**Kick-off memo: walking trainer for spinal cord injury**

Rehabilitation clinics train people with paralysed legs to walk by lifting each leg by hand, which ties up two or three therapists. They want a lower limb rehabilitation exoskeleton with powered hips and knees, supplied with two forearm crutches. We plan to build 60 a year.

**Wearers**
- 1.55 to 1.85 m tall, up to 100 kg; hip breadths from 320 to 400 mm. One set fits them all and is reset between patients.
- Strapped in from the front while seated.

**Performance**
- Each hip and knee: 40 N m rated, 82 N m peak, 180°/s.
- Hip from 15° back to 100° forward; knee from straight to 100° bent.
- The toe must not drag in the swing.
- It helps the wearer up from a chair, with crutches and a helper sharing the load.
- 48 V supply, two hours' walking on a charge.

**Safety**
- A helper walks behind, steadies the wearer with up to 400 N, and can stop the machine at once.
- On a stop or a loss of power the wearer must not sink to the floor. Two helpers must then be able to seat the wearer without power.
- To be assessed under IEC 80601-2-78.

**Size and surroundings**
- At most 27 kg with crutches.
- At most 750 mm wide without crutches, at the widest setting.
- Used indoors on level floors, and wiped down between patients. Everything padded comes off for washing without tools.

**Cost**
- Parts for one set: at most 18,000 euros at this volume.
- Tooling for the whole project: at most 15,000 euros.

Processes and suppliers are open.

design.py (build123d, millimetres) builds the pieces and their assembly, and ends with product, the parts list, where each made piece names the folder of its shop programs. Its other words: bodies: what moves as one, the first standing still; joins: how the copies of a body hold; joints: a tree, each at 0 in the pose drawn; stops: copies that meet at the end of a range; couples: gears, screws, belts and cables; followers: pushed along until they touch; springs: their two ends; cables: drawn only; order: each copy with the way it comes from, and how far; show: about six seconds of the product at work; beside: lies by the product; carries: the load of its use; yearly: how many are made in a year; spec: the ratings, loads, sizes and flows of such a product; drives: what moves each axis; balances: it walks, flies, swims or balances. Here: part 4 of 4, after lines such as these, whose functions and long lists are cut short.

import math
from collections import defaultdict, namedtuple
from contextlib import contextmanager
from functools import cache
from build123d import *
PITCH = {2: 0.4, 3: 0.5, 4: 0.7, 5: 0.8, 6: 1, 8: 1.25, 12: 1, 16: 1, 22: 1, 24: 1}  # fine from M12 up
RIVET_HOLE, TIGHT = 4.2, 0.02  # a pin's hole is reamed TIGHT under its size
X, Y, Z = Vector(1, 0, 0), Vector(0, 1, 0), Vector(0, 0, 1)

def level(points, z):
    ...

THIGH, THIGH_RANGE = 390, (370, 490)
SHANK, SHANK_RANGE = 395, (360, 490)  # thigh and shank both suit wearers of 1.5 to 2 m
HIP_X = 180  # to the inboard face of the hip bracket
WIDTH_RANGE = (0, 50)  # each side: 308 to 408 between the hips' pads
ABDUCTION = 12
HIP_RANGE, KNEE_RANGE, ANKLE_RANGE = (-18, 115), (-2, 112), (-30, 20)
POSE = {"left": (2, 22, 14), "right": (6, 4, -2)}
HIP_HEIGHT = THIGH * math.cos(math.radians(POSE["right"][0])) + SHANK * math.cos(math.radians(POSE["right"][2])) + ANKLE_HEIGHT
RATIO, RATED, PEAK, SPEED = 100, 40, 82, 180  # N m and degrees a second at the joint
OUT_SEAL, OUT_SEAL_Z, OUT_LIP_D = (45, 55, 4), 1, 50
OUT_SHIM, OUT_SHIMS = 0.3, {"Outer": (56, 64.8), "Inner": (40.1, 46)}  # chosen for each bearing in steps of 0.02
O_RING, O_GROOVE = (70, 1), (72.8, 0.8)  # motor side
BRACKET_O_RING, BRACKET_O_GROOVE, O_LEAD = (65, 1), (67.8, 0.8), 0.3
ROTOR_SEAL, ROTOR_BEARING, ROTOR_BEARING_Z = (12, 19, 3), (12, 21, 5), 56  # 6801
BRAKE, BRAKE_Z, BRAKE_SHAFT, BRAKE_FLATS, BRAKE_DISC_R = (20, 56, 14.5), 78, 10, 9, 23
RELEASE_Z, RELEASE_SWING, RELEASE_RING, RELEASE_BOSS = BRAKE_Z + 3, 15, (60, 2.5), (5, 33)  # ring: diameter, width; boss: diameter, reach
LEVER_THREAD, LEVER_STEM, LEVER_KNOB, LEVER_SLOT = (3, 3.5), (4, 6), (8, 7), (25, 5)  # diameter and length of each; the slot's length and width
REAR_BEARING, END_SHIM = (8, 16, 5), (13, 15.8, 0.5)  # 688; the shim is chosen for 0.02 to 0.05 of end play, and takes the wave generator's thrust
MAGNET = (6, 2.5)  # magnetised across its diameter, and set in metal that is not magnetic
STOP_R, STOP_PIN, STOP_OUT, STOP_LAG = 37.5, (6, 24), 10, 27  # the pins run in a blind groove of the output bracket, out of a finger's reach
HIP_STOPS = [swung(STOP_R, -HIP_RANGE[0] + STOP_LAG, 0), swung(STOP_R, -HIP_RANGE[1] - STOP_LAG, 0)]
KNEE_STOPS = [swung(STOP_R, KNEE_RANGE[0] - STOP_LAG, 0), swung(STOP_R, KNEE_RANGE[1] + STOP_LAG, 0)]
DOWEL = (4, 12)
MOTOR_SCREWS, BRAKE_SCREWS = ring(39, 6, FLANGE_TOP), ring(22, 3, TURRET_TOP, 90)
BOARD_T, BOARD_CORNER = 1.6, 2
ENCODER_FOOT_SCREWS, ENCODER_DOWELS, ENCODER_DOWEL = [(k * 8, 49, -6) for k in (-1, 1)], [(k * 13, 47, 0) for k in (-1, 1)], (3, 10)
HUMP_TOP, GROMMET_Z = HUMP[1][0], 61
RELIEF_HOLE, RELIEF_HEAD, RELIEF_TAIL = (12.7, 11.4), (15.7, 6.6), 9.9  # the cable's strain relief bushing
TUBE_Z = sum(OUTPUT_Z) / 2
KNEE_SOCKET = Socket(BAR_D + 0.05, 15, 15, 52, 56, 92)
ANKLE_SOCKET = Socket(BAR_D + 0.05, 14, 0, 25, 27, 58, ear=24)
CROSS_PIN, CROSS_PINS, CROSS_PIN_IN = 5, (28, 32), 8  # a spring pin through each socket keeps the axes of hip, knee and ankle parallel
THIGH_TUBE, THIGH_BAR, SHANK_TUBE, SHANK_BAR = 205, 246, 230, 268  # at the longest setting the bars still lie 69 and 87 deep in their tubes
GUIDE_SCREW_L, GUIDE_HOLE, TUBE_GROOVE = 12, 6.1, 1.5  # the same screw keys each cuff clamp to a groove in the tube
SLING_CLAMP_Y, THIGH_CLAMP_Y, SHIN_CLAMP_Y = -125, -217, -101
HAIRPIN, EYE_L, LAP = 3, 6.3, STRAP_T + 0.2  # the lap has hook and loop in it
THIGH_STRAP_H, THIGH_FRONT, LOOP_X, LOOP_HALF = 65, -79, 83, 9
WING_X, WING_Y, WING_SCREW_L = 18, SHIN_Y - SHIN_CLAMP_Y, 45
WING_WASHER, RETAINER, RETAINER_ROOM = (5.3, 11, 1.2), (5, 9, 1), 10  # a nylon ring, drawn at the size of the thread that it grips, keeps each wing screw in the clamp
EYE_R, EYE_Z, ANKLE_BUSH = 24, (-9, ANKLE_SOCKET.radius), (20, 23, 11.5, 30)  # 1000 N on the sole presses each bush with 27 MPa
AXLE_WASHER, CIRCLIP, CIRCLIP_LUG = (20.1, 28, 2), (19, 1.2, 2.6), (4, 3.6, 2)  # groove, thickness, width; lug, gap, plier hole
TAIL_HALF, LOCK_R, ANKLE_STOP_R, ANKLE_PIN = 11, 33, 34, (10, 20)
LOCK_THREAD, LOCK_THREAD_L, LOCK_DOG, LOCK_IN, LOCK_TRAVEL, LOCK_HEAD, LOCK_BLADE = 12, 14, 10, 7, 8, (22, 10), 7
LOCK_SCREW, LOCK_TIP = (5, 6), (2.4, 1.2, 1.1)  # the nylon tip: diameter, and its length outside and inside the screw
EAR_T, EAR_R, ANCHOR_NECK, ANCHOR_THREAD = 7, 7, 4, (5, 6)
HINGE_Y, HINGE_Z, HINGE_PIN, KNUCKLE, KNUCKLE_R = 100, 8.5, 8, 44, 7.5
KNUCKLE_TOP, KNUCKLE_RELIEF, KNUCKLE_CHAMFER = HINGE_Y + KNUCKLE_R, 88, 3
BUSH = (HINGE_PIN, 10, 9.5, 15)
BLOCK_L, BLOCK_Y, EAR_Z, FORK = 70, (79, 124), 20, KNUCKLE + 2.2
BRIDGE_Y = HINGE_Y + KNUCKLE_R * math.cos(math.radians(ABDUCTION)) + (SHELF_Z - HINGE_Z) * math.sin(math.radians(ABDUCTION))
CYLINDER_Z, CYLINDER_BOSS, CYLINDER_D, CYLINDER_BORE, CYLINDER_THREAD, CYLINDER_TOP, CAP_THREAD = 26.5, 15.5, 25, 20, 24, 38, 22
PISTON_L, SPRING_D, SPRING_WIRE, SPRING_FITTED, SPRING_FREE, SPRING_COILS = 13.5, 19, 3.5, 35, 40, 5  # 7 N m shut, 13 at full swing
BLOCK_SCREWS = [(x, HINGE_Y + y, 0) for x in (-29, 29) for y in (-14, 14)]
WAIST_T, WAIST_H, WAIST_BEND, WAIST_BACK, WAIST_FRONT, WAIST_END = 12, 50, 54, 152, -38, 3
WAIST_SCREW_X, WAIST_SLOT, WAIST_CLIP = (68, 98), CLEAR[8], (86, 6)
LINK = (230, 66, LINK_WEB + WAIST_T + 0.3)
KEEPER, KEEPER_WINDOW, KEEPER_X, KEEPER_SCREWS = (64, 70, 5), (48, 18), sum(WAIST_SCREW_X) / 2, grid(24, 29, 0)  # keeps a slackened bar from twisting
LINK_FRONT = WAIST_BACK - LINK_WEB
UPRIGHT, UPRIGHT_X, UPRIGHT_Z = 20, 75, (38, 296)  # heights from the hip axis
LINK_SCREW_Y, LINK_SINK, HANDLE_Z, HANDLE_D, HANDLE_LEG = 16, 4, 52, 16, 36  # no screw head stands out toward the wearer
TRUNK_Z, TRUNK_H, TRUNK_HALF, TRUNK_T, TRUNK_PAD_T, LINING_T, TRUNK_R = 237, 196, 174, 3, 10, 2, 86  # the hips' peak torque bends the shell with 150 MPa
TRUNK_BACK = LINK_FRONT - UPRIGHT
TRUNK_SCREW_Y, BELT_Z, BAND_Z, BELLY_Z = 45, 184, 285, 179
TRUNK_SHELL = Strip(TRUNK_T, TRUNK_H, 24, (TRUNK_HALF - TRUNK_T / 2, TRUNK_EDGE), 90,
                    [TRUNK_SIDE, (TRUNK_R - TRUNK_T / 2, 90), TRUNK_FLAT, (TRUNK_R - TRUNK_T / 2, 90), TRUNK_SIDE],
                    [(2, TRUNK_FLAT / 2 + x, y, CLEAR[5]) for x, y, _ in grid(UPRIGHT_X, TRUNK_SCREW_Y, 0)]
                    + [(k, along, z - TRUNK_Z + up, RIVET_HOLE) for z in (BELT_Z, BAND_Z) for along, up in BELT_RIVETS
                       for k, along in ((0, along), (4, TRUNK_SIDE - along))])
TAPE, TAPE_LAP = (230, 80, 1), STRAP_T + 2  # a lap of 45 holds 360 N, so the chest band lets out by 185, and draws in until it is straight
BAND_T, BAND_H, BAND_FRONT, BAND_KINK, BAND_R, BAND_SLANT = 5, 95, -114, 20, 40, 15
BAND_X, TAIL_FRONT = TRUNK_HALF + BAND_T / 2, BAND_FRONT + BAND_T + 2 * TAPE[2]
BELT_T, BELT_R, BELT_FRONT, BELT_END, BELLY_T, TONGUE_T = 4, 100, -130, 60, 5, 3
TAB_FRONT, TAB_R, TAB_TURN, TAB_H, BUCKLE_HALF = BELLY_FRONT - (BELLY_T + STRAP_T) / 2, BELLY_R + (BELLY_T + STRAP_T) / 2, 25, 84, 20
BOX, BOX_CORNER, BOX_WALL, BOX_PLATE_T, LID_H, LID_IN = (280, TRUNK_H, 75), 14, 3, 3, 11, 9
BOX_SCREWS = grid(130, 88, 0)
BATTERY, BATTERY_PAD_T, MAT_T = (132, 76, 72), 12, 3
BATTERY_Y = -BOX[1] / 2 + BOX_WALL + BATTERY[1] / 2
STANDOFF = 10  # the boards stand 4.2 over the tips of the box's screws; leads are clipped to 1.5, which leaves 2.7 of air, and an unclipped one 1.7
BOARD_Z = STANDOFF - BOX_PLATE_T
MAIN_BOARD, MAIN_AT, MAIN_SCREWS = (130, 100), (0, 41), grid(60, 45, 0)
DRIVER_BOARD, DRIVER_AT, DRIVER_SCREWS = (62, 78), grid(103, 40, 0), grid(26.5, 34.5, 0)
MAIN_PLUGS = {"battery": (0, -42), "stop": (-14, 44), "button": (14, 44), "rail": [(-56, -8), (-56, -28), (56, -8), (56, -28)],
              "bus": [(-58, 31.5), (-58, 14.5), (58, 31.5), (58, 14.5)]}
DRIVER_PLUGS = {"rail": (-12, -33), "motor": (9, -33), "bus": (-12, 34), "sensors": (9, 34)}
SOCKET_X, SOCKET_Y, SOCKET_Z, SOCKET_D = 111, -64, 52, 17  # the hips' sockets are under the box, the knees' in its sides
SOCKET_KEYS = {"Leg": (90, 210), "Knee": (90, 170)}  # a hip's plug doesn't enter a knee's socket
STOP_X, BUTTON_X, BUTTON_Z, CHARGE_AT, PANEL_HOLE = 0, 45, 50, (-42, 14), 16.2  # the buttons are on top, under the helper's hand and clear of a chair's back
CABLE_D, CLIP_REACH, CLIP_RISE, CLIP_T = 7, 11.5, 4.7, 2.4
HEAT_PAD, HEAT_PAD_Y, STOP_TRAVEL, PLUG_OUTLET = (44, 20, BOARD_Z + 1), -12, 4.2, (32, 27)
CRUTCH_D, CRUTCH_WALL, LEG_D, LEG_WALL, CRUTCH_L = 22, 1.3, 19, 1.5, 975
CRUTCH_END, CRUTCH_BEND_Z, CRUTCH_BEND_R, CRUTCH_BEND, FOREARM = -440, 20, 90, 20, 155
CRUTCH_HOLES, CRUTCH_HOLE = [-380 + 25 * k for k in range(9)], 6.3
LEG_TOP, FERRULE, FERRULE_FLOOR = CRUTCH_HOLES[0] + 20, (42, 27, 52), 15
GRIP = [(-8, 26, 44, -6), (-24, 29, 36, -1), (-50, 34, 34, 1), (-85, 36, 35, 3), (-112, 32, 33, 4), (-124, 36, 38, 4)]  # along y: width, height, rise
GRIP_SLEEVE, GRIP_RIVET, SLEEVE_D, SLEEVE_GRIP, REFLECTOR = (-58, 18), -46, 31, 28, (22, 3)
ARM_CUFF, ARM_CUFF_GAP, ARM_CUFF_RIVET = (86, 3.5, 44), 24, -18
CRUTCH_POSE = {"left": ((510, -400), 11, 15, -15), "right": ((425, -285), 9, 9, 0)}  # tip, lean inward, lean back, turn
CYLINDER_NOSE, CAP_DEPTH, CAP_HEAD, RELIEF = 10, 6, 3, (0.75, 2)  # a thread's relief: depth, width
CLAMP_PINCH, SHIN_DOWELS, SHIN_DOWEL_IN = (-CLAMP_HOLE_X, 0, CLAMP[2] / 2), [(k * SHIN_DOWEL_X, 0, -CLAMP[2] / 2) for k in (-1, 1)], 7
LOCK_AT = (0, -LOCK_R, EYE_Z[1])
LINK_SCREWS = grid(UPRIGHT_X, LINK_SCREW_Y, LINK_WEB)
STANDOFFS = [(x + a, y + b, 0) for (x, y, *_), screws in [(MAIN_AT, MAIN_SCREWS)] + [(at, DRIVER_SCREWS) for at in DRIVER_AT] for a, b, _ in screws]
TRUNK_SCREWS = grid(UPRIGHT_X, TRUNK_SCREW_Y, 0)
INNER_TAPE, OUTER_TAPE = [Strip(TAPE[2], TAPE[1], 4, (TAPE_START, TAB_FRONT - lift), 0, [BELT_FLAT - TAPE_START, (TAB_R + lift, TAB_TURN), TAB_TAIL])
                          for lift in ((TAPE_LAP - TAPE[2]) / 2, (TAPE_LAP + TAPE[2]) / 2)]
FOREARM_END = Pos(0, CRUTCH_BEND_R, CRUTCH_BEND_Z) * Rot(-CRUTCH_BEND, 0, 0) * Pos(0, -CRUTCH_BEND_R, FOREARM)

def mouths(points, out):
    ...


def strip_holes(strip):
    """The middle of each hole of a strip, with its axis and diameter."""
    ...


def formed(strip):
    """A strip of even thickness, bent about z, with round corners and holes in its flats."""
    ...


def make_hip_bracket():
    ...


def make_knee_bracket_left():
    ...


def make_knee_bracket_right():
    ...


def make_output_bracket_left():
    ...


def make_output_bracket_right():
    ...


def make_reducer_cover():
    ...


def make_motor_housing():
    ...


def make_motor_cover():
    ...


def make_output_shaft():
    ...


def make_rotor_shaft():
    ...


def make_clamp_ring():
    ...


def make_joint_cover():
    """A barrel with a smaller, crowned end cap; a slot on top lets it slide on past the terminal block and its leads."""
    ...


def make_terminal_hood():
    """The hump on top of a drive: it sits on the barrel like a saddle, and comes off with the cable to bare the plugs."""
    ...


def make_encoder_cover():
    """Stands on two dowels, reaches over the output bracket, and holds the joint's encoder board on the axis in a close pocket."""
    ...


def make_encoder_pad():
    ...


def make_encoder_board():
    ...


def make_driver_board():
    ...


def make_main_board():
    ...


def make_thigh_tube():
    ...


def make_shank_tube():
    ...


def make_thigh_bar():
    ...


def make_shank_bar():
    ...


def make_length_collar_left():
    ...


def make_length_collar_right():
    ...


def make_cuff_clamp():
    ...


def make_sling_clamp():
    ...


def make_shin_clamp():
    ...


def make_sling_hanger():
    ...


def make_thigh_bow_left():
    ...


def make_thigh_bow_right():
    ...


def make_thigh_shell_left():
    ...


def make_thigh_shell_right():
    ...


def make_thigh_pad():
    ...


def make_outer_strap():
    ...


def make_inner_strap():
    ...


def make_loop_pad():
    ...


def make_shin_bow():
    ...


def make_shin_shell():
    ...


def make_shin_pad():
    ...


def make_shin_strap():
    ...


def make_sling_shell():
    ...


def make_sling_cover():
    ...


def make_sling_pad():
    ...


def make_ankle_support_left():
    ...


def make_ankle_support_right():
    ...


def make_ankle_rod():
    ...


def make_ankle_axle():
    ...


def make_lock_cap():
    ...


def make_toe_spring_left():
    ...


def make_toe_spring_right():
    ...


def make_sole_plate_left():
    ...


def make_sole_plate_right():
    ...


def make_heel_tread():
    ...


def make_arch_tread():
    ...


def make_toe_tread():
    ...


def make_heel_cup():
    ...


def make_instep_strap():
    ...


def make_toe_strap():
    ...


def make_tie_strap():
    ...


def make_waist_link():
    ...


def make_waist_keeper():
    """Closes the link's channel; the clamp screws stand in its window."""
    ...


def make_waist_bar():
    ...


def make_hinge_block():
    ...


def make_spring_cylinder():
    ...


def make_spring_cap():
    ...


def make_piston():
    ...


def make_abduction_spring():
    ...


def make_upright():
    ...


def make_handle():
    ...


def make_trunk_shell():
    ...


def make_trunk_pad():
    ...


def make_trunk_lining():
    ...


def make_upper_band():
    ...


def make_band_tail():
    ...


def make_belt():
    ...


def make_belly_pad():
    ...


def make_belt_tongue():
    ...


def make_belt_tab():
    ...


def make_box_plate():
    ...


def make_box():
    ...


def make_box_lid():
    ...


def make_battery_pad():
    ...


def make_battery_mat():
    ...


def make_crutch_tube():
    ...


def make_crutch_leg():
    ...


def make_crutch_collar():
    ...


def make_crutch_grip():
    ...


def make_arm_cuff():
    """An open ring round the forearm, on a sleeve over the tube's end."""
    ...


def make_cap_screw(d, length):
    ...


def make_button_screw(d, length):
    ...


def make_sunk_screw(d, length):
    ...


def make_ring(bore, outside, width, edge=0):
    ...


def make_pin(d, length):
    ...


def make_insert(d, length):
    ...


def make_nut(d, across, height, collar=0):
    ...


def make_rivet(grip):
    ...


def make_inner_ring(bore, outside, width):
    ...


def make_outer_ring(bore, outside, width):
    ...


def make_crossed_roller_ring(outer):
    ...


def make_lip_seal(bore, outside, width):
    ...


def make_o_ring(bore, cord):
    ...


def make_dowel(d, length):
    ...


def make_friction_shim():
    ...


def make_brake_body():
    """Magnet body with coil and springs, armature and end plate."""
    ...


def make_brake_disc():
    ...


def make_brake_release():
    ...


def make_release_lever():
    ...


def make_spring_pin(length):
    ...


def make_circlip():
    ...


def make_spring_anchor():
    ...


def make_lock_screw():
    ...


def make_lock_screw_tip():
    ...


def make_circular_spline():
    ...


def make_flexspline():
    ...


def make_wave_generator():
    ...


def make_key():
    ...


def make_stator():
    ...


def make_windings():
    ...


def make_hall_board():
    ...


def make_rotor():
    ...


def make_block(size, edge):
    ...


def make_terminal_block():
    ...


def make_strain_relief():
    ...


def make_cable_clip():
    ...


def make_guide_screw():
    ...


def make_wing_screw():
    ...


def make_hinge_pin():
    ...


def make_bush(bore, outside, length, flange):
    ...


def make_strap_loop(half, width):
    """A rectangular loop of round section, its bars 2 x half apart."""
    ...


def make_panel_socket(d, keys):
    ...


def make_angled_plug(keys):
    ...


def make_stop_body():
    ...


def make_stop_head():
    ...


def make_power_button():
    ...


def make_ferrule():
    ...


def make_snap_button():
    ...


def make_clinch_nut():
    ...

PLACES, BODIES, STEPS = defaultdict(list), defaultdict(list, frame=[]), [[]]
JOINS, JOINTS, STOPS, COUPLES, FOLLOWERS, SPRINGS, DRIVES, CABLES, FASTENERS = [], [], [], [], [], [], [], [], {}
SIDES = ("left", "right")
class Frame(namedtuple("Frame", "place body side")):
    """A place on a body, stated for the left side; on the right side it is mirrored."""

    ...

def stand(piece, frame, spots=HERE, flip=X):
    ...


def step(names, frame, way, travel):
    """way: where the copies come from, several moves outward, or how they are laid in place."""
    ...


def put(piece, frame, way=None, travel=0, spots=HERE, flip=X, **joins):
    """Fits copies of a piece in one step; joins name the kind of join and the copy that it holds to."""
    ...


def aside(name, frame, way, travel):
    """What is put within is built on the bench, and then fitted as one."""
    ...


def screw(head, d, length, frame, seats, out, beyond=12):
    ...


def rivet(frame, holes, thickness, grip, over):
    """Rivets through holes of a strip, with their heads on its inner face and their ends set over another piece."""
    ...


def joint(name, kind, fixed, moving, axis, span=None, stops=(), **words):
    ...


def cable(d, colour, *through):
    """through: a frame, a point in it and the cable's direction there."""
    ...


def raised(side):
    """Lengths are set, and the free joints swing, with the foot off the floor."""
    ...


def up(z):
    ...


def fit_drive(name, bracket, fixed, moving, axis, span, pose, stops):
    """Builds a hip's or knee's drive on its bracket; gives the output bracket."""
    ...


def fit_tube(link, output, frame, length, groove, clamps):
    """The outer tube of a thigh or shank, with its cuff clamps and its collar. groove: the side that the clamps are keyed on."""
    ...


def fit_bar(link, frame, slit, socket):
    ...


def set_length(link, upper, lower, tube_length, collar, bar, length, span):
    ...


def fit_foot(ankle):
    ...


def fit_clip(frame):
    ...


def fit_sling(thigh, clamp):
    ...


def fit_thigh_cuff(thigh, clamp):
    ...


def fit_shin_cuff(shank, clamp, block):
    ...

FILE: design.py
def fit_leg(hip):
    side, (hip_flexion, knee_flexion, _) = hip.side, POSE[hip.side]
    thigh = (hip * Rot(0, 0, -hip_flexion)).on("thigh")
    knee = (thigh * Pos(0, -THIGH, TUBE_Z - KNEE_SOCKET.centre)).on("lower thigh")
    shank = (knee * Rot(0, 0, knee_flexion)).on("shank")
    ankle = (shank * Pos(0, -SHANK, TUBE_Z)).on("lower shank")
    sling_clamp, thigh_clamp, shin_clamp = [Pos(0, y, TUBE_Z) * turn
                                            for y, turn in ((SLING_CLAMP_Y, Rot(180, 0, 0)), (THIGH_CLAMP_Y, Rot()), (SHIN_CLAMP_Y, Rot(0, 0, 180)))]

    bracket = put("Hip bracket", hip)
    for k in (-1, 1):
        put("Hinge bush", hip, X * k, 35, mouths([(k * KNUCKLE / 2, HINGE_Y, HINGE_Z)], X * k), press=bracket)
    output = fit_drive("hip", bracket, hip, thigh, -Z, HIP_RANGE, hip_flexion, HIP_STOPS)
    _, thigh_collar = fit_tube("Thigh", output, thigh, THIGH_TUBE, X, [("Sling clamp", sling_clamp), ("Cuff clamp", thigh_clamp)])
    screw("Cap", 5, 30, thigh, [(CLAMP_PINCH[0], y, TUBE_Z + CLAMP_PINCH[2]) for y in (SLING_CLAMP_Y, THIGH_CLAMP_Y)], Z)
    with aside(f"{side} lower leg", thigh, -Y, 215):
        knee_bracket = put(f"Knee bracket {side}", knee)
        output = fit_drive("knee", knee_bracket, knee, shank, Z, KNEE_RANGE, knee_flexion, KNEE_STOPS)
        thigh_bar = fit_bar("Thigh", knee, knee_bracket, KNEE_SOCKET)
        shin_block, shank_collar = fit_tube("Shank", output, shank, SHANK_TUBE, -X, [("Shin clamp", shin_clamp)])
        with aside(f"{side} foot", shank, -Y, 215):
            shank_bar = fit_bar("Shank", ankle, fit_foot(ankle), ANKLE_SOCKET)
        set_length("shank", shank, ankle, SHANK_TUBE, shank_collar, shank_bar, SHANK, SHANK_RANGE)
        fit_shin_cuff(shank, shin_clamp, shin_block)
    set_length("thigh", thigh, knee, THIGH_TUBE, thigh_collar, thigh_bar, THIGH, THIGH_RANGE)
    fit_thigh_cuff(thigh, thigh_clamp)
    return bracket, thigh, knee, fit_sling(thigh, sling_clamp)


def leg_sockets(box, *sides):
    """The kind and place of each side's sockets: the hip's, then the knee's."""
    places = Plane((-SOCKET_X, -BOX[1] / 2, SOCKET_Z), x_dir=-X, z_dir=-Y), Plane((-BOX[0] / 2, SOCKET_Y, SOCKET_Z), x_dir=-Y, z_dir=-X)
    return [(kind, box._replace(side=side) * place) for side in sides for kind, place in zip(SOCKET_KEYS, places)]


def fit_side(side, box):
    """One waist bar, with the leg that hinges on it."""
    base = Frame(up(HIP_HEIGHT), "frame", side)
    waist = base.on("waist")
    seat = waist * Plane((HIP_X, 0, 0), x_dir=Y, z_dir=X)
    hip, upright = seat.on("hip"), Plane((0, 0, CYLINDER_Z), x_dir=X, z_dir=Y)
    with aside(f"{side} waist bar", waist, X, 150):
        bar = put("Waist bar", waist * up(HINGE_Y), flip=Z)
        block = put("Hinge block", seat, Z, 20)
        screw("Button", 6, 25, seat, level(BLOCK_SCREWS, -WAIST_T), -Z)
        hip_clip, knee_clip = [fit_clip(seat * Plane((WAIST_CLIP[0], HINGE_Y + k * (WAIST_CLIP[1] + CLIP_REACH), 0), x_dir=-Y * k, z_dir=Z)) for k in (1, -1)]
    keeper = base * Plane((KEEPER_X, LINK_FRONT + LINK[2], HINGE_Y), x_dir=X, z_dir=Y)
    put("Waist keeper", keeper, Z, 15)
    screw("Button", 4, 10, keeper, level(KEEPER_SCREWS, KEEPER[2]), Z)
    heads = [(x, WAIST_BACK + WAIST_T, HINGE_Y) for x in WAIST_SCREW_X]
    washers = put("Washer M8", base, Y, 20, mouths(heads, Y))
    screws = screw("Cap", 8, 25, base * Pos(0, 1.6), heads, Y)
    joint("width", "slide", base * Pos(heads[0]), waist, X, WIDTH_RANGE, [(bar, screws[1]), (bar, screws[0])], holds_by=[washers[0], bar])  # both screws clamp
    with aside(f"{side} leg", seat, [-Y * 40, Z * 260], 0):
        bracket, thigh, knee, thigh_clip = fit_leg(hip)
    put("Hinge pin", seat, -X, 90, mouths([(-BLOCK_L / 2, HINGE_Y, HINGE_Z)], -X))
    put("Lock nut M6", seat, X, 20, mouths([(BLOCK_L / 2, HINGE_Y, HINGE_Z)], X))
    piston = seat.on("piston")
    plunger = put("Piston", piston * Pos(0, KNUCKLE_TOP) * upright, Z, 25)
    put("Spring cylinder", seat * Pos(0, BLOCK_Y[1]) * upright, Z, 15)
    foot = seat * Pos(0, KNUCKLE_TOP + PISTON_L) * upright
    spring = put("Abduction spring", foot, Z, 50)
    put("Spring cap", seat * Pos(0, BLOCK_Y[1] + CYLINDER_TOP) * upright, Z, 12)
    joint("abduction", "hinge", seat * Pos(0, HINGE_Y, HINGE_Z), hip, -X, (0, ABDUCTION), [(bracket, bar), (bracket, block)], after=raised(side))
    FOLLOWERS.append({"joint": joint("piston", "slide", foot, piston, Z, (0, 5)), "between": [plunger, bracket], "toward": -1})
    SPRINGS.append({"copy": spring, "from": [piston.body, foot.point(0, 0, 0)], "to": [waist.body, foot.point(0, 0, SPRING_FITTED)]})

    (_, hip_plug), (_, knee_plug) = leg_sockets(box, side)
    outlet, held, gland = (PLUG_OUTLET[0], 0, PLUG_OUTLET[1]), (0, 0, CLIP_RISE), (0, HUMP_TOP - RELIEF_TAIL, GROMMET_Z)
    # The hip's cable bows out behind the hinge block, with length to spare for the widest waist
    cable(CABLE_D, "black", (hip_plug, outlet, X), (waist, (218, 162, 116), (0.1, -1, 0)), (hip_clip, held, -Y), (hip, (38, 112, 34), (-1, -0.3, 1)),
          (hip, (0, HUMP_TOP + RELIEF_HEAD[1], GROMMET_Z), -Y), (hip, gland, -Y))
    # The knee's cable has 150 spare in a loop behind the waist, for a wider waist and, drawn through its clips, a longer thigh
    cable(CABLE_D, "black", (knee_plug, outlet, X), (waist, (180, 222, 58), (0.2, 0, -1)), (waist, (197, 182, 15), (0.1, -1, 0)),
          (waist, (199, 140, 48), (-0.1, -0.6, 1)), (knee_clip, held, Y), (hip, (58, 62, 50), (0, -0.6, 1)), (hip, (55, -5, 100), -Y),
          (thigh, (42, -95, 30), (0, -1, -1)), (thigh_clip, held, -Y), (thigh, (38, -212, 19), (-0.1, -1, 0.4)), (thigh, (20, -265, 52), (-0.5, -1, 0.1)),
          (knee, (0, HUMP_TOP + RELIEF_HEAD[1], GROMMET_Z), -Y), (knee, gland, -Y))


def fit_box(box):
    plate = put("Box plate", box)
    put("Standoff", box, -Z, 15, mouths(level(STANDOFFS, -BOX_PLATE_T), Z), press=plate)
    put("Clinch nut", box, Z, 12, mouths(TRUNK_SCREWS, Z), press=plate)
    put("Heat pad", box * Pos(0, HEAT_PAD_Y), Z, 12, [Pos(at) for at in DRIVER_AT], glue=plate)
    put("Driver board", box * up(BOARD_Z), Z, 12, [Pos(at) for at in DRIVER_AT])
    put("Main board", box * Pos(*MAIN_AT, BOARD_Z), Z, 12)
    screw("Button", 3, 6, box, level(STANDOFFS, BOARD_Z + BOARD_T), Z)
    with aside("box walls", box, Z, 30):
        walls = put("Box", box)
        for z, out in ((0, -Z), (BOX[2], Z)):
            put("Insert M4", box, out, 12, mouths(level(BOX_SCREWS, z), out), press=walls)  # knurled, and pressed in hot
        for kind, frame in leg_sockets(box, *SIDES):
            put(f"{kind} socket", frame, Z, 25, flip=Y)
            put("Socket nut", frame * up(-BOX_WALL - 3), -Z, 20)
        top = box * Plane((0, BOX[1] / 2, BUTTON_Z), x_dir=X, z_dir=Y)
        stop = stand("Stop button", top * Pos(STOP_X, 0)) + stand("Stop head", top._replace(body="stop head") * Pos(STOP_X, 0))
        step(stop, top, Z, 35)
        put("Power button", top * Pos(BUTTON_X, 0), Z, 35)
        put("Panel nut", top, -Z, 30, [Pos(x, 0, -BOX_WALL - 3) for x in (STOP_X, BUTTON_X)])
    screw("Button", 4, 10, box, level(BOX_SCREWS, -BOX_PLATE_T), -Z)
    put("Battery mat", box * Pos(0, BATTERY_Y), Z, 80, glue=plate)
    put("Battery", box * Pos(0, BATTERY_Y, MAT_T), Z, 80)
    face = box * up(BOX[2] + LID_H)
    with aside("lid", box, Z, 30):
        lid = put("Box lid", box * up(BOX[2]))
        put("Battery pad", face * Pos(0, BATTERY_Y, -BOX_WALL), -Z, 15, glue=lid)
        put("Charging socket", face * Pos(CHARGE_AT), Z, 25)
        put("Panel nut", face * Pos(*CHARGE_AT, -BOX_WALL - 3), -Z, 30)
    screw("Button", 4, 10, box, level(BOX_SCREWS, BOX[2] + 4), Z)
    JOINTS.append({"name": "stop", "type": "slide", "on": "frame", "moves": "stop head", "at": top.point(STOP_X, 0, 0), "axis": top.way(-Z),
                   "range": [0, STOP_TRAVEL], "holds_by": stop})


def wire_box(box):
    top = BOARD_Z + BOARD_T

    def on_main(at):
        return box, (MAIN_AT[0] + at[0], MAIN_AT[1] + at[1], top + 9), Z

    battery = BATTERY_Y + BATTERY[1] / 2
    cable(5, "red", on_main(MAIN_PLUGS["battery"]), (box, (0, battery, 48), -Y))
    cable(3, "red", (box, (*CHARGE_AT, BOX[2] + LID_H - 18), -Z), (box, (CHARGE_AT[0], battery, 48), -Y))
    for plug, x, depth in (("stop", STOP_X, 28), ("button", BUTTON_X, 26)):
        cable(2.5, "black", on_main(MAIN_PLUGS[plug]), (box, (x / 2, 60, 34), (0, -0.4, 1)), (box, (x, BOX[1] / 2 - depth, BUTTON_Z), Y))
    drivers = sorted(DRIVER_AT, key=lambda at: (at[0], -at[1]))
    for (x, y, _), rail, bus in zip(drivers, MAIN_PLUGS["rail"], MAIN_PLUGS["bus"]):
        spots = {name: (x + a, y + b, top + 9) for name, (a, b) in DRIVER_PLUGS.items()}
        hip, knee = (math.copysign(SOCKET_X, x), 18 - BOX[1] / 2, SOCKET_Z), (math.copysign(BOX[0] / 2 - 18, x), SOCKET_Y, SOCKET_Z)
        socket = (box, knee, X * math.copysign(1, x)) if y > 0 else (box, hip, -Y)
        cable(4, "red", on_main(rail), *([(box, (math.copysign(80, x), -8, 45), (math.copysign(0.4, x), -1, 0))] if y < 0 else []), (box, spots["rail"], -Z))
        cable(2.5, "grey", on_main(bus), (box, spots["bus"], -Z))
        cable(4, "black", (box, spots["motor"], Z), socket)
        cable(3, "grey", (box, spots["sensors"], Z), socket)


def fit_trunk(base):
    trunk, belt, belly, chest = base * up(TRUNK_Z), base * up(BELT_Z), base * up(BELLY_Z), base * up(BAND_Z)
    shell = put("Trunk shell", trunk, -Y, 30)
    seats = [(x, TRUNK_BACK - TRUNK_T, z) for x, z, _ in TRUNK_SCREWS]
    put("Large washer M5", trunk, -Y, 10, mouths(seats, -Y))
    screw("Button", 5, 30, trunk * Pos(0, -1.2), seats, -Y)
    belts = [put("Belt", belt._replace(side=side), X, 30, flip=Z) for side in SIDES]
    bands = [put("Band tail", chest, X, 30), put("Upper band", chest, -Y, 70)]
    for first, ends, thickness in ((4, belts, BELT_T), (12, bands, BAND_T)):
        for k, end in enumerate(ends):
            rivet(trunk, strip_holes(TRUNK_SHELL)[first + k:first + 8:2], TRUNK_T, TRUNK_T + thickness, end)
    for piece, lift, cloth in zip(("Loop tape", "Hook tape"), (0, TAPE[2]), bands):
        put(piece, chest, Z, TAPE[1] + 20, [Plane((0, TAIL_FRONT - BAND_T / 2 - lift, 0), x_dir=X, z_dir=-Y)], sew=cloth)
    pad = put("Trunk pad", trunk, Z, 320, glue=shell)  # by glued hook and loop tape: it peels off the screws that hold shell and box
    put("Trunk lining", trunk, Z, 320, glue=pad)
    halves = [put("Belly pad", belly._replace(side=side), -Y, 40, flip=Z, sew=end) for side, end in zip(SIDES, belts)]
    put("Belt tongue", belly, -Z, 110, sew=belts[0])
    put("Buckle", belly * Plane((0, TAB_FRONT - HAIRPIN, 0), x_dir=X, z_dir=Y), -Z, 30)
    for side, half in zip(SIDES, halves):
        tab = put("Belt tab", belly._replace(side=side), "threaded", flip=Z, sew=half)
        for piece in ("Inner tape", "Outer tape"):
            put(piece, belly._replace(side=side), Z, TAPE[1] + 20, flip=Z, sew=tab)

def fit_crutch(side):
    tip, inward, back, turn = CRUTCH_POSE[side]
    lean = Rot(-back, -inward, turn)
    lift = (FERRULE[0] / 2 - 3) * math.sqrt(1 - Plane(lean).z_dir.Z ** 2)
    crutch = Frame(Pos(*tip, lift) * lean * up(CRUTCH_L + (CRUTCH_HOLE - 6) / 2), "frame", side)
    first = len(BODIES["frame"])
    lower = crutch * up((6 - CRUTCH_HOLE) / 2)  # the leg hangs by its buttons
    with aside(f"{side} crutch", crutch._replace(place=Location()), X, 100):
        tube = put("Crutch tube", crutch)
        grip = put("Crutch grip", crutch, -Z, 470, glue=tube)
        put("Reflector", crutch, -Y, 10, mouths([(0, GRIP[-1][0] + REFLECTOR[1] - 1, GRIP[-1][3])], -Y), glue=grip)
        cuff = put("Arm cuff", crutch * FOREARM_END, Z, 45, glue=tube)
        for frame, sleeve in ((crutch * up(GRIP_RIVET), grip), (crutch * FOREARM_END * up(ARM_CUFF_RIVET), cuff)):
            rivet(frame, [(Vector(), X, RIVET_HOLE)], SLEEVE_GRIP, SLEEVE_GRIP, sleeve)
        put("Crutch collar", crutch * up(CRUTCH_END), -Z, 25, glue=tube)
        with aside(f"{side} crutch leg", crutch, -Z, 110):
            leg = put("Crutch leg", lower)
            button = put("Snap button", lower * up(CRUTCH_HOLES[0]), Z, 60, snap=leg)
            put("Ferrule", lower * up(-CRUTCH_L), -Z, 45, press=leg)
        JOINS.append([button, tube, "snap"])
    return BODIES["frame"][first:]


def fit_all():
    base = Frame(up(HIP_HEIGHT), "frame", "left")
    put("Waist link", base * Plane((0, LINK_FRONT, HINGE_Y), x_dir=-X, z_dir=Y))
    put("Upright", base, -Y, 30, [Pos(k * UPRIGHT_X, LINK_FRONT - UPRIGHT / 2) for k in (-1, 1)])
    screw("Button", 6, 25, base, [(x, WAIST_BACK - LINK_SINK, HINGE_Y + z) for x, z, _ in LINK_SCREWS], Y, 20)
    put("Handle", base * Pos(0, LINK_FRONT, HANDLE_Z), Y, 30)
    screw("Sunk", 8, 35, base, [(k * UPRIGHT_X, TRUNK_BACK, HANDLE_Z) for k in (-1, 1)], -Y)
    box = base * Plane((0, LINK_FRONT + BOX_PLATE_T, TRUNK_Z), x_dir=-X, z_dir=Y)
    for side in SIDES:
        fit_side(side, box)
    with aside("box", box, Z, 60):
        fit_box(box)
    fit_trunk(base)
    for kind, frame in leg_sockets(box, *SIDES):
        put(f"{kind} plug", frame, Z, 12, flip=Y)
    wire_box(box)
    return [name for side in SIDES for name in fit_crutch(side)]


CRUTCHES = fit_all()


def copies(piece, name):
    return [place * piece for place in PLACES[name]]


if __name__ == "__main__":
    assembly = Compound(children=[
        *copies(make_waist_link(), "Waist link"),  # Waist link
        *copies(make_upright(), "Upright"),  # Upright
        *copies(make_handle(), "Handle"),  # Handle
        *copies(make_waist_bar(), "Waist bar"),  # Waist bar
        *copies(make_waist_keeper(), "Waist keeper"),  # Waist keeper
        *copies(make_hinge_block(), "Hinge block"),  # Hinge block
        *copies(make_cable_clip(), "Cable clip"),  # Cable clip
        *copies(make_ring(8.4, 16, 1.6), "Washer M8"),  # Washer M8
        *copies(make_hip_bracket(), "Hip bracket"),  # Hip bracket
        *copies(make_bush(*BUSH), "Hinge bush"),  # Hinge bush
        *copies(make_dowel(*STOP_PIN), "Stop pin"),  # Stop pin
        *copies(make_lip_seal(*OUT_SEAL), "Output seal"),  # Output seal
        *copies(make_crossed_roller_ring(outer=True), "Output bearing outer ring"),  # Output bearing outer ring
        *copies(make_crossed_roller_ring(outer=False), "Output bearing inner ring"),  # Output bearing inner ring
        *copies(make_ring(*OUT_SHIMS["Outer"], OUT_SHIM), "Outer shim"),  # Outer shim
        *copies(make_ring(*OUT_SHIMS["Inner"], OUT_SHIM), "Inner shim"),  # Inner shim
        *copies(make_output_shaft(), "Output shaft"),  # Output shaft
        *copies(make_o_ring(*BRACKET_O_RING), "Bracket O-ring"),  # Bracket O-ring
        *copies(make_reducer_cover(), "Reducer cover"),  # Reducer cover
        *copies(make_dowel(*DOWEL), "Dowel"),  # Dowel
        *copies(make_output_bracket_left(), "Output bracket left"),  # Output bracket left
        *copies(make_pin(*MAGNET), "Encoder magnet"),  # Encoder magnet
        *copies(make_friction_shim(), "Friction shim"),  # Friction shim
        *copies(make_flexspline(), "Flexspline"),  # Flexspline
        *copies(make_clamp_ring(), "Clamp ring"),  # Clamp ring
        *copies(make_circular_spline(), "Circular spline"),  # Circular spline
        *copies(make_o_ring(*O_RING), "O-ring"),  # O-ring
        *copies(make_motor_housing(), "Motor housing"),  # Motor housing
        *copies(make_lip_seal(*ROTOR_SEAL), "Rotor seal"),  # Rotor seal
        *copies(make_outer_ring(*ROTOR_BEARING), "Rotor bearing outer ring"),  # Rotor bearing outer ring
        *copies(make_inner_ring(*ROTOR_BEARING), "Rotor bearing inner ring"),  # Rotor bearing inner ring
        *copies(make_stator(), "Stator"),  # Stator
        *copies(make_windings(), "Windings"),  # Windings
        *copies(make_hall_board(), "Hall board"),  # Hall board
        *copies(make_rotor_shaft(), "Rotor shaft"),  # Rotor shaft
        *copies(make_rotor(), "Rotor"),  # Rotor
        *copies(make_key(), "Key"),  # Key
        *copies(make_wave_generator(), "Wave generator"),  # Wave generator
        *copies(make_ring(3.2, 12, 1), "End washer"),  # End washer
        *copies(make_ring(*END_SHIM), "End shim"),  # End shim
        *copies(make_outer_ring(*REAR_BEARING), "Rear bearing outer ring"),  # Rear bearing outer ring
        *copies(make_inner_ring(*REAR_BEARING), "Rear bearing inner ring"),  # Rear bearing inner ring
        *copies(make_brake_body(), "Brake"),  # Brake
        *copies(make_brake_disc(), "Brake disc"),  # Brake disc
        *copies(make_brake_release(), "Brake release"),  # Brake release
        *copies(make_release_lever(), "Release lever"),  # Release lever
        *copies(make_motor_cover(), "Motor cover"),  # Motor cover
        *copies(make_encoder_board(), "Encoder board"),  # Encoder board
        *copies(make_joint_cover(), "Joint cover"),  # Joint cover
        *copies(make_insert(3, 6), "Insert M3"),  # Insert M3
        *copies(make_terminal_hood(), "Terminal hood"),  # Terminal hood
        *copies(make_strain_relief(), "Strain relief"),  # Strain relief
        *copies(make_terminal_block(), "Terminal block"),  # Terminal block
        *copies(make_pin(*ENCODER_DOWEL), "Encoder dowel"),  # Encoder dowel
        *copies(make_encoder_cover(), "Encoder cover"),  # Encoder cover
        *copies(make_encoder_pad(), "Encoder pad"),  # Encoder pad
        *copies(make_thigh_tube(), "Thigh tube"),  # Thigh tube
        *copies(make_spring_pin(CROSS_PINS[0]), "Cross pin 5x28"),  # Cross pin 5x28
        *copies(make_spring_pin(CROSS_PINS[1]), "Cross pin 5x32"),  # Cross pin 5x32
        *copies(make_sling_clamp(), "Sling clamp"),  # Sling clamp
        *copies(make_guide_screw(), "Guide screw"),  # Guide screw
        *copies(make_cuff_clamp(), "Cuff clamp"),  # Cuff clamp
        *copies(make_length_collar_left(), "Length collar left"),  # Length collar left
        *copies(make_knee_bracket_left(), "Knee bracket left"),  # Knee bracket left
        *copies(make_thigh_bar(), "Thigh bar"),  # Thigh bar
        *copies(make_shank_tube(), "Shank tube"),  # Shank tube
        *copies(make_shin_clamp(), "Shin clamp"),  # Shin clamp
        *copies(make_wing_screw(), "Wing screw"),  # Wing screw
        *copies(make_ring(*WING_WASHER), "Spring washer M5"),  # Spring washer M5
        *copies(make_ring(*RETAINER), "Retaining washer"),  # Retaining washer
        *copies(make_ankle_support_left(), "Ankle support left"),  # Ankle support left
        *copies(make_bush(*ANKLE_BUSH), "Ankle bush"),  # Ankle bush
        *copies(make_ankle_rod(), "Ankle rod"),  # Ankle rod
        *copies(make_ankle_axle(), "Ankle axle"),  # Ankle axle
        *copies(make_dowel(*ANKLE_PIN), "Ankle pin"),  # Ankle pin
        *copies(make_ring(*AXLE_WASHER), "Axle washer"),  # Axle washer
        *copies(make_circlip(), "Circlip"),  # Circlip
        *copies(make_spring_anchor(), "Spring anchor"),  # Spring anchor
        *copies(make_toe_spring_left(), "Toe spring left"),  # Toe spring left
        *copies(make_toe_spring_right(), "Toe spring right"),  # Toe spring right
        *copies(make_lock_cap(), "Lock cap"),  # Lock cap
        *copies(make_lock_screw(), "Lock screw"),  # Lock screw
        *copies(make_lock_screw_tip(), "Lock screw tip"),  # Lock screw tip
        *copies(make_sole_plate_left(), "Sole plate left"),  # Sole plate left
        *copies(make_instep_strap(), "Instep strap"),  # Instep strap
        *copies(make_toe_strap(), "Toe strap"),  # Toe strap
        *copies(make_tie_strap(), "Tie strap"),  # Tie strap
        *copies(make_heel_cup(), "Heel cup"),  # Heel cup
        *copies(make_heel_tread(), "Heel tread"),  # Heel tread
        *copies(make_arch_tread(), "Arch tread"),  # Arch tread
        *copies(make_toe_tread(), "Toe tread"),  # Toe tread
        *copies(make_shank_bar(), "Shank bar"),  # Shank bar
        *copies(make_shin_bow(), "Shin bow"),  # Shin bow
        *copies(make_shin_strap(), "Shin strap"),  # Shin strap
        *copies(make_shin_shell(), "Shin shell"),  # Shin shell
        *copies(make_shin_pad(), "Shin pad"),  # Shin pad
        *copies(make_sling_hanger(), "Sling hanger"),  # Sling hanger
        *copies(make_sling_shell(), "Sling shell"),  # Sling shell
        *copies(make_sling_cover(), "Sling cover"),  # Sling cover
        *copies(make_sling_pad(), "Sling pad"),  # Sling pad
        *copies(make_thigh_bow_left(), "Thigh bow left"),  # Thigh bow left
        *copies(make_thigh_bow_right(), "Thigh bow right"),  # Thigh bow right
        *copies(make_thigh_shell_left(), "Thigh shell left"),  # Thigh shell left
        *copies(make_strap_loop(LOOP_HALF, THIGH_STRAP_H), "Strap loop"),  # Strap loop
        *copies(make_outer_strap(), "Outer strap"),  # Outer strap
        *copies(make_inner_strap(), "Inner strap"),  # Inner strap
        *copies(make_loop_pad(), "Loop pad"),  # Loop pad
        *copies(make_thigh_pad(), "Thigh pad"),  # Thigh pad
        *copies(make_hinge_pin(), "Hinge pin"),  # Hinge pin
        *copies(make_nut(6, 10, 5.2, 1.8), "Lock nut M6"),  # Lock nut M6
        *copies(make_piston(), "Piston"),  # Piston
        *copies(make_spring_cylinder(), "Spring cylinder"),  # Spring cylinder
        *copies(make_abduction_spring(), "Abduction spring"),  # Abduction spring
        *copies(make_spring_cap(), "Spring cap"),  # Spring cap
        *copies(make_output_bracket_right(), "Output bracket right"),  # Output bracket right
        *copies(make_length_collar_right(), "Length collar right"),  # Length collar right
        *copies(make_knee_bracket_right(), "Knee bracket right"),  # Knee bracket right
        *copies(make_ankle_support_right(), "Ankle support right"),  # Ankle support right
        *copies(make_sole_plate_right(), "Sole plate right"),  # Sole plate right
        *copies(make_thigh_shell_right(), "Thigh shell right"),  # Thigh shell right
        *copies(make_box_plate(), "Box plate"),  # Box plate
        *copies(make_ring(3, 4.2, STANDOFF), "Standoff"),  # Standoff
        *copies(make_clinch_nut(), "Clinch nut"),  # Clinch nut
        *copies(make_block(HEAT_PAD, 1), "Heat pad"),  # Heat pad
        *copies(make_driver_board(), "Driver board"),  # Driver board
        *copies(make_main_board(), "Main board"),  # Main board
        *copies(make_box(), "Box"),  # Box
        *copies(make_insert(4, 6), "Insert M4"),  # Insert M4
        *copies(make_panel_socket(SOCKET_D, SOCKET_KEYS["Leg"]), "Leg socket"),  # Leg socket
        *copies(make_panel_socket(SOCKET_D, SOCKET_KEYS["Knee"]), "Knee socket"),  # Knee socket
        *copies(make_nut(SOCKET_D, 21, 3), "Socket nut"),  # Socket nut
        *copies(make_battery_mat(), "Battery mat"),  # Battery mat
        *copies(make_block(BATTERY, 5), "Battery"),  # Battery
        *copies(make_box_lid(), "Box lid"),  # Box lid
        *copies(make_battery_pad(), "Battery pad"),  # Battery pad
        *copies(make_stop_body(), "Stop button"),  # Stop button
        *copies(make_stop_head(), "Stop head"),  # Stop head
        *copies(make_power_button(), "Power button"),  # Power button
        *copies(make_panel_socket(16, [90]), "Charging socket"),  # Charging socket
        *copies(make_nut(16, 19, 3), "Panel nut"),  # Panel nut
        *copies(make_trunk_shell(), "Trunk shell"),  # Trunk shell
        *copies(make_ring(5.3, 15, 1.2), "Large washer M5"),  # Large washer M5
        *copies(make_belt(), "Belt"),  # Belt
        *copies(make_trunk_pad(), "Trunk pad"),  # Trunk pad
        *copies(make_trunk_lining(), "Trunk lining"),  # Trunk lining
        *copies(make_upper_band(), "Upper band"),  # Upper band
        *copies(make_band_tail(), "Band tail"),  # Band tail
        *copies(make_block(TAPE, 2), "Loop tape"),  # Loop tape
        *copies(make_block(TAPE, 2), "Hook tape"),  # Hook tape
        *copies(make_belly_pad(), "Belly pad"),  # Belly pad
        *copies(make_strap_loop(BUCKLE_HALF, TAB_H), "Buckle"),  # Buckle
        *copies(make_belt_tab(), "Belt tab"),  # Belt tab
        *copies(make_belt_tongue(), "Belt tongue"),  # Belt tongue
        *copies(formed(INNER_TAPE), "Inner tape"),  # Inner tape
        *copies(formed(OUTER_TAPE), "Outer tape"),  # Outer tape
        *copies(make_angled_plug(SOCKET_KEYS["Leg"]), "Leg plug"),  # Leg plug
        *copies(make_angled_plug(SOCKET_KEYS["Knee"]), "Knee plug"),  # Knee plug
        *copies(make_crutch_tube(), "Crutch tube"),  # Crutch tube
        *copies(make_crutch_grip(), "Crutch grip"),  # Crutch grip
        *copies(make_pin(*REFLECTOR), "Reflector"),  # Reflector
        *copies(make_arm_cuff(), "Arm cuff"),  # Arm cuff
        *copies(make_crutch_collar(), "Crutch collar"),  # Crutch collar
        *copies(make_crutch_leg(), "Crutch leg"),  # Crutch leg
        *copies(make_snap_button(), "Snap button"),  # Snap button
        *copies(make_ferrule(), "Ferrule"),  # Ferrule
        *copies(make_button_screw(3, 6), "Button screw M3x6"),  # Button screw M3x6
        *copies(make_button_screw(3, 20), "Button screw M3x20"),  # Button screw M3x20
        *copies(make_button_screw(3, 35), "Button screw M3x35"),  # Button screw M3x35
        *copies(make_button_screw(4, 10), "Button screw M4x10"),  # Button screw M4x10
        *copies(make_button_screw(5, 16), "Button screw M5x16"),  # Button screw M5x16
        *copies(make_button_screw(5, 30), "Button screw M5x30"),  # Button screw M5x30
        *copies(make_button_screw(6, 25), "Button screw M6x25"),  # Button screw M6x25
        *copies(make_button_screw(8, 20), "Button screw M8x20"),  # Button screw M8x20
        *copies(make_sunk_screw(4, 12), "Sunk screw M4x12"),  # Sunk screw M4x12
        *copies(make_sunk_screw(8, 35), "Sunk screw M8x35"),  # Sunk screw M8x35
        *copies(make_cap_screw(2, 5), "Cap screw M2x5"),  # Cap screw M2x5
        *copies(make_cap_screw(3, 8), "Cap screw M3x8"),  # Cap screw M3x8
        *copies(make_cap_screw(3, 12), "Cap screw M3x12"),  # Cap screw M3x12
        *copies(make_cap_screw(3, 14), "Cap screw M3x14"),  # Cap screw M3x14
        *copies(make_cap_screw(4, 16), "Cap screw M4x16"),  # Cap screw M4x16
        *copies(make_cap_screw(4, 20), "Cap screw M4x20"),  # Cap screw M4x20
        *copies(make_cap_screw(4, 25), "Cap screw M4x25"),  # Cap screw M4x25
        *copies(make_cap_screw(5, 20), "Cap screw M5x20"),  # Cap screw M5x20
        *copies(make_cap_screw(5, 30), "Cap screw M5x30"),  # Cap screw M5x30
        *copies(make_cap_screw(8, 25), "Cap screw M8x25"),  # Cap screw M8x25
        *copies(make_rivet(5), "Rivet 4x5"),  # Rivet 4x5
        *copies(make_rivet(7), "Rivet 4x7"),  # Rivet 4x7
        *copies(make_rivet(8), "Rivet 4x8"),  # Rivet 4x8
        *copies(make_rivet(9), "Rivet 4x9"),  # Rivet 4x9
        *copies(make_rivet(10), "Rivet 4x10"),  # Rivet 4x10
        *copies(make_rivet(11), "Rivet 4x11"),  # Rivet 4x11
        *copies(make_rivet(28), "Rivet 4x28"),  # Rivet 4x28
    ])


# ================================================================ Product
def made(material, finish, *names):
    return {name: {"folder": name.lower().replace(" ", "_"), "material": material, "finish": finish} for name in names}


def bought(name, material, finish, grams, *threads, **words):
    return {"bought": name, "material": material, "finish": finish, "grams": grams, **({"threads": list(threads)} if threads else {}), **words}


def thread(male, d, start, end, pitch=None, x=0):
    return {"male": male, "d": d, "pitch": pitch or PITCH[d], "from": [x, 0, start], "to": [x, 0, end]}


def gait(seconds, left, right, sway=0):
    """One pose of the stored gait: hip, knee and ankle flexion of each leg."""
    move = {}
    for side, (hip, knee, ankle) in zip(SIDES, (left, right)):
        move |= {f"{side} hip": hip - POSE[side][0], f"{side} knee": knee - POSE[side][1], f"{side} ankle": ankle - POSE[side][2],
                 f"{side} abduction": sway if knee > 30 else 0}
    return {"move": move, "seconds": seconds}


BLACK, SILVER, GREY, DARK = "black anodised", "aluminium", "#8e8f90", "#2f3033"
REDUCER = "strain wave reducer, cup set of size 20, ratio 100, 40 N m rated, 82 N m peak"
MOTOR = "frameless torque motor 70 x 10, bore 40, 48 V, 7.2 A, 0.75 N m, 2.1 N m peak, 3500 rpm, Hall sensors"
ROLLERS = "crossed roller bearing 40 x 65 x 10, split outer ring, 10.6 kN"
SPRING_BRAKE = "spring-applied brake 56 x 14.5, bore 20, 1.3 N m, coil 48 V 9 W, hub bore 10 with flats, with latching hand release"
NYLON_TIPPED = "set screw with nylon tip M5 x 6, socket 2.5"
STOP = "emergency stop button 16 mm, 30 mm head, twist release, 2 NC, 3 A"
PIECES = {
    **made("aluminium 7075-T6", BLACK, "Hip bracket", "Ankle rod",
           *[f"{name} {side}" for name in ("Knee bracket", "Output bracket", "Ankle support", "Sole plate") for side in SIDES]),
    **made("aluminium 7075-T6", BLACK, "Thigh tube", "Shank tube", "Thigh bar", "Shank bar"),
    **made("aluminium 6061-T6", BLACK, "Reducer cover", "Motor housing", "Motor cover", "Encoder cover", "Cuff clamp", "Shin clamp", "Sling hanger", "Waist link",
           "Waist bar", "Hinge block", "Spring cylinder", "Spring cap", "Upright", "Handle", "Thigh bow left", "Thigh bow right", "Shin bow", "Crutch tube", "Crutch leg"),
    **made("aluminium 6061-T6", SILVER, "Length collar left", "Length collar right", "Sling clamp", "Sling shell"),
    **made("aluminium 6061-T6", f"{GREY} powder coat", "Trunk shell", "Thigh shell left", "Thigh shell right"),
    **made("aluminium 5052-H32", BLACK, "Box plate"),
    **made("alloy steel 42CrMo4", "steel", "Output shaft", "Ankle axle"),
    **made("alloy steel 42CrMo4", "blackened steel", "Lock cap"),
    **made("stainless steel 304", "stainless steel", "Clamp ring", "Rotor shaft"),
    **made("phosphor bronze", "bronze", "Piston"),
    **made("spring steel", "steel", "Abduction spring", "Toe spring left", "Toe spring right"),
    **made("acetal (POM)", "black plastic", "Waist keeper"),
    **made("PA12", f"{DARK} plastic", "Joint cover", "Terminal hood", "Box", "Box lid"),
    **made("PA12", "black plastic", "Crutch grip", "Arm cuff", "Crutch collar"),
    **made("ABS", "white plastic", "Shin shell"),
    **made("ABS", "black plastic", "Heel cup"),
    **made("foam", f"{GREY} fabric", "Trunk pad", "Thigh pad", "Sling cover", "Sling pad"),
    **made("foam", "#e4e4e6 fabric", "Shin pad"),
    **made("foam", "black rubber", "Battery pad", "Encoder pad"),
    **made("fabric", f"{GREY} fabric", "Trunk lining", "Upper band", "Band tail", "Belt", "Belly pad", "Belt tongue", "Belt tab", "Outer strap", "Inner strap",
           "Loop pad", "Shin strap"),
    **made("fabric", "black fabric", "Instep strap", "Toe strap", "Tie strap"),
    **made("rubber", "black rubber", "Heel tread", "Arch tread", "Toe tread", "Battery mat"),
    **made("FR4", "green plastic", "Encoder board", "Driver board", "Main board"),
    "Flexspline": bought(REDUCER, "steel", "steel", 56),
    "Circular spline": bought(REDUCER, "steel", "steel", 130),
    "Wave generator": bought(REDUCER, "steel", "steel", 84),
    "Stator": bought(MOTOR, "steel", "steel", 89),
    "Windings": bought(MOTOR, "copper", "copper", 103),
    "Hall board": bought(MOTOR, "FR4", "green plastic", 3),
    "Rotor": bought(MOTOR, "steel", "steel", 72),
    "Output bearing outer ring": bought(ROLLERS, "steel", "steel", 93),
    "Output bearing inner ring": bought(ROLLERS, "steel", "steel", 67),
    **{f"{kind} bearing {ring_} ring": {"bought": f"BEARING {size}"} for kind, size in (("Rotor", 6801), ("Rear", 688)) for ring_ in ("outer", "inner")},
    "Output seal": bought("shaft seal 45 x 55 x 4, NBR", "rubber NBR", "black rubber", 5),
    "Rotor seal": bought("shaft seal 12 x 19 x 3, NBR", "rubber NBR", "black rubber", 1),
    "O-ring": {"bought": "ORING 70x1"},
    "Bracket O-ring": {"bought": "ORING 65x1"},
    "Friction shim": bought("diamond-coated friction shim 16 x 32 x 0.15 for a size 20 cup, friction 0.6", "steel", "nickel", 0.6),
    "Brake": bought(SPRING_BRAKE, "steel", "zinc steel", 150, *[{**thread(False, 3, 0, 0), "from": [x, y, BRAKE[2]], "to": [x, y, BRAKE[2] - 5]}
                                                                for x, y, _ in BRAKE_SCREWS]),
    "Brake disc": bought(SPRING_BRAKE, "steel", "steel", 16),
    "Brake release": bought(SPRING_BRAKE, "steel", "zinc steel", 7, {**thread(False, LEVER_THREAD[0], 0, 0), "from": [0, -RELEASE_BOSS[1], 0],
                                                                     "to": [0, LEVER_THREAD[1] + 0.8 - RELEASE_BOSS[1], 0]}),
    "Release lever": bought("screw-in lever M3 of the brake's hand release", "steel", "blackened steel", 3.3, thread(True, LEVER_THREAD[0], 0, -LEVER_THREAD[1])),
    "End shim": bought("shim ring 13 x 15.8, from a set of 0.3 to 0.7", "steel", "steel", 0.25),
    "Outer shim": bought("shim ring 56 x 64.8, from a set of 0.2 to 0.5", "steel", "steel", 2),
    "Inner shim": bought("shim ring 40.1 x 46, from a set of 0.2 to 0.5", "steel", "steel", 0.9),
    "Encoder dowel": {"bought": "ISO2338 3x10"},
    **{f"Cross pin {CROSS_PIN}x{length}": bought(f"slotted spring pin ISO 8752 {CROSS_PIN} x {length}, heavy duty, 17.54 kN", "spring steel", "blackened steel", grams)
       for length, grams in zip(CROSS_PINS, (2.6, 2.9))},
    "Ankle bush": bought("flanged composite bush 20 x 23 x 11.5, flange 30", "steel", "bronze", 12),
    "Axle washer": bought("support washer DIN 988 20 x 28 x 2", "steel", "steel", 4.7),
    "Circlip": bought("shaft circlip DIN 471 20 x 1.2, groove 19 x 1.3", "spring steel", "blackened steel", 1.3),
    "Spring anchor": bought("grooved anchor post for a tension spring, M5 x 6, 12 long", "steel", "blackened steel", 3.5, thread(True, ANCHOR_THREAD[0], 0, -ANCHOR_THREAD[1])),
    **{f"{kind} tape": bought(f"sew-on {kind.lower()} tape 80 wide, cut to 230", "fabric", f"{GREY} fabric", 6.1, flexible=True) for kind in ("Hook", "Loop")},
    **{f"{lap} tape": bought(f"sew-on tape of mixed hooks and loops, which closes on itself, 80 wide, {lap.lower()} lap of 106", "fabric", f"{GREY} fabric", 2.8,
                             flexible=True) for lap in ("Inner", "Outer")},
    "Lock screw": bought(NYLON_TIPPED, "steel, 45H", "blackened steel", 0.55, thread(True, LOCK_SCREW[0], LOCK_TIP[1], LOCK_SCREW[1])),
    "Lock screw tip": bought(NYLON_TIPPED, "PA66", "white plastic", 0.012),
    "Large washer M5": bought("large washer ISO 7093 5.3 x 15 x 1.2", "steel", "zinc steel", 1.5),
    "Key": bought("parallel key DIN 6885 A 3 x 3 x 8", "steel", "steel", 0.5),
    "End washer": bought("large washer 3.2 x 12 x 1", "steel", "zinc steel", 0.8),
    "Encoder magnet": {"bought": "MAGNET 6x2.5"},
    **{name: bought(f"hardened dowel pin {d} m6 x {length}, steel, ISO 8734", "hardened steel, 60 HRC", "steel", grams)
       for name, (d, length), grams in (("Stop pin", STOP_PIN, 5.3), ("Dowel", DOWEL, 1.2), ("Ankle pin", ANKLE_PIN, 12.3))},
    "Terminal block": bought("keyed plug block, 3 power and 9 signal poles, 48 V 15 A", "PA6", "green plastic", 6),
    "Strain relief": bought("strain relief bushing, hole 12.7 x 11.4, round cord 7.2", "PA6", "black plastic", 1.6),
    "Cable clip": bought("nylon P-clip 7 mm, 10 wide, M4, black", "PA6", "black plastic", 0.7, flexible=True),
    "Hinge bush": bought("flanged composite bush 8 x 10 x 9.5, flange 15", "steel", "bronze", 2.75),
    "Hinge pin": bought("shoulder screw ISO 7379 8 x 70, M6", "steel", "blackened steel", 35, thread(True, 6, -BLOCK_L, -BLOCK_L - 11)),
    "Guide screw": bought("dog-point set screw ISO 4028 M6 x 12, 45H, with locking patch", "steel", "blackened steel", 1.8, thread(True, 6, 0, 3 - GUIDE_SCREW_L)),
    "Wing screw": bought("wing screw DIN 316 M5 x 45", "steel", "blackened steel", 12, thread(True, 5, 0, -WING_SCREW_L)),
    "Spring washer M5": bought("conical spring washer DIN 6796 5.3 x 11 x 1.2", "spring steel", "blackened steel", 0.7),
    "Retaining washer": bought("push-on retaining washer for an M5 screw, 9 x 1, nylon", "PA6", "white plastic", 0.05),
    "Lock nut M6": {"bought": "ISO7040 M6"},
    "Washer M8": {"bought": "ISO7089 M8"},
    "Insert M3": {"bought": "INSERT M3x6"},
    "Insert M4": {"bought": "INSERT M4x6"},
    "Standoff": {"bought": "STANDOFF M3x10"},
    "Clinch nut": {"bought": "CLINCH M5"},
    "Strap loop": bought("welded strap loop of 4 mm hard wire, for 65 mm webbing", "spring steel", "blackened steel", 17),
    "Buckle": bought("welded belt loop of 4 mm hard wire, for 85 mm webbing", "spring steel", "nickel", 25),
    "Heat pad": bought("thermal gap pad 44 x 20 x 8, 3 W/mK", "silicone", "#7f93ad rubber", 16),
    "Battery": bought("lithium-ion battery pack 48 V 4.6 Ah, 30 A, with fuse, protection board, thermistor and plugs", "ABS", "#27449a plastic", 1300),
    **{f"{kind} socket": bought(f"hybrid panel socket M17, coding {code}, 3 power and 9 signal poles, 48 V 15 A", "brass", "nickel", 18,
                                thread(True, SOCKET_D, 0, -9, 1), thread(True, SOCKET_D, 11, 3, 1)) for kind, code in zip(SOCKET_KEYS, "AB")},
    **{f"{kind} plug": bought(f"hybrid angled plug M17, coding {code}, 3 power and 9 signal poles, 48 V 15 A", "PA6", "black plastic", 26,
                              thread(False, SOCKET_D, 3, 11, 1)) for kind, code in zip(SOCKET_KEYS, "AB")},
    "Socket nut": bought("panel nut M17 x 1", "brass", "nickel", 3, thread(False, SOCKET_D, 0, 3, 1)),
    "Panel nut": bought("panel nut M16 x 1", "brass", "nickel", 2.5, thread(False, 16, 0, 3)),
    "Charging socket": bought("keyed panel socket M16, 2 female contacts, 60 V 5 A", "zinc", "nickel", 12, thread(True, 16, 0, -9)),
    "Stop button": bought(STOP, "PA6", "yellow plastic", 12, thread(True, 16, 0, -9.5)),
    "Stop head": bought(STOP, "PA6", "#c0281e plastic", 8),
    "Power button": bought("panel push button 16 mm, latching, flush, 60 V 3 A", "stainless steel", "stainless steel", 14, thread(True, 16, 0, -15)),
    "Snap button": bought("double snap button 6 mm on a leaf spring, for 19 mm tube", "spring steel", "zinc steel", 4, flexible=True),
    "Ferrule": bought("rubber crutch ferrule for 19 mm tube", "rubber", "black rubber", 45),
    "Reflector": bought("round reflector 22 mm", "acrylic", "#c0508f plastic", 1.3),
    **FASTENERS,
}
for name, threads in {"Hinge block": [{"male": False, "d": CYLINDER_THREAD, "pitch": 1, "from": [0, BLOCK_Y[1], CYLINDER_Z], "to": [0, BRIDGE_Y, CYLINDER_Z]}],
                      "Spring cylinder": [thread(True, CYLINDER_THREAD, -RELIEF[1], -CYLINDER_NOSE),
                                          thread(False, CAP_THREAD, CYLINDER_TOP, CYLINDER_TOP - CAP_DEPTH - 2)],
                      "Spring cap": [thread(True, CAP_THREAD, -RELIEF[1], -CAP_DEPTH)],
                      "Lock cap": [thread(True, LOCK_THREAD, -RELIEF[1], -LOCK_THREAD_L)],
                      **{f"Ankle support {side}": [{**thread(False, LOCK_THREAD, 0, 0), "from": list(LOCK_AT), "to": [*LOCK_AT[:2], LOCK_AT[2] - LOCK_THREAD_L - 1]}]
                         for side in SIDES}}.items():
    PIECES[name]["threads"] = threads

product = {
    "name": "Powered hip and knee exoskeleton with forearm crutches",
    "yearly": 60,
    "pieces": PIECES,
    "bodies": dict(BODIES),
    "joins": JOINS,
    "joints": JOINTS,
    "stops": STOPS,
    "couples": COUPLES,
    "followers": FOLLOWERS,
    "springs": SPRINGS,
    "drives": DRIVES,
    "balances": True,
    "beside": CRUTCHES,
    "carries": [{"on": ["Sole plate right-1"], "newtons": 1000}],  # a wearer of 100 kg on one foot
    # Battery: 48 V, 30 A peak, to the main board's fuse; the charging socket goes straight to the pack's protection board.
    # Motor rail: 48 V, 29 A peak, through five transistors on the main board, after a timed precharge through 110 ohms; a chopper holds it under 58 V when
    # the joints brake. One red lead goes to each driver board: 7.2 A rated and 12 A peak in the phases, measured both ways, and 0.19 A for the brake.
    # Logic rails: 12 V and 3.3 V, 0.5 A each, from converters on the main board and on each driver board; the main board's are switched by the power button.
    # A grey lead carries CAN, the main board's 12 V and the SAFE line to each driver board.
    # Stop button: one contact opens the rail and the precharge; the other takes SAFE away, which turns off each bridge and each brake's coil without software.
    # Brakes: springs apply them whenever their coils are without current, so a stop, a flat pack, a blown fuse or a pulled plug leaves the joints held.
    # The two helpers then set a chair, take the wearer's weight, and free hips and knees by the brakes' levers. At each start the controller tries every
    # brake with its motor, and doesn't walk while a lever is open. It lifts a foot only while the other knee is bent by less than 15 degrees, and keeps
    # that knee so until the foot is down again: one brake then holds all the weight.
    # Each driver board serves one joint: three phases (black lead), and Hall sensors, encoder and brake (grey lead) go to its socket on the box.
    # One 7 mm hybrid cable, its signal cores screened, runs from each socket to the plug block under the joint's hood, and from there leads go to windings,
    # Hall board, brake and encoder, which answers over an RS-485 pair. There are no fans.
    "cables": CABLES,
    "order": STEPS[0],
    "show": [gait(0.5, (38, 58, 8), (-4, 2, 4), 3), gait(0.5, (22, 3, 0), (-15, 8, 12)), gait(0.5, (8, 8, 0), (2, 42, 5)),
             gait(0.5, (-4, 2, 4), (38, 58, 8), 3), gait(0.5, (-15, 8, 12), (22, 3, 0)),
             gait(0.5, (20, 45, 8), (4, 4, 0)), gait(0.5, (0, 0, 0), (0, 0, 0)), gait(1.3, (88, 96, 8), (88, 96, 8)), gait(1.3, (0, 0, 0), (0, 0, 0))],
    "spec": {"grams": 24600,
             "volts": 48, "run_hours": 2, "loads": [{"joint": drive["joint"], "newton_metres": PEAK} for drive in DRIVES[:2]]},
}
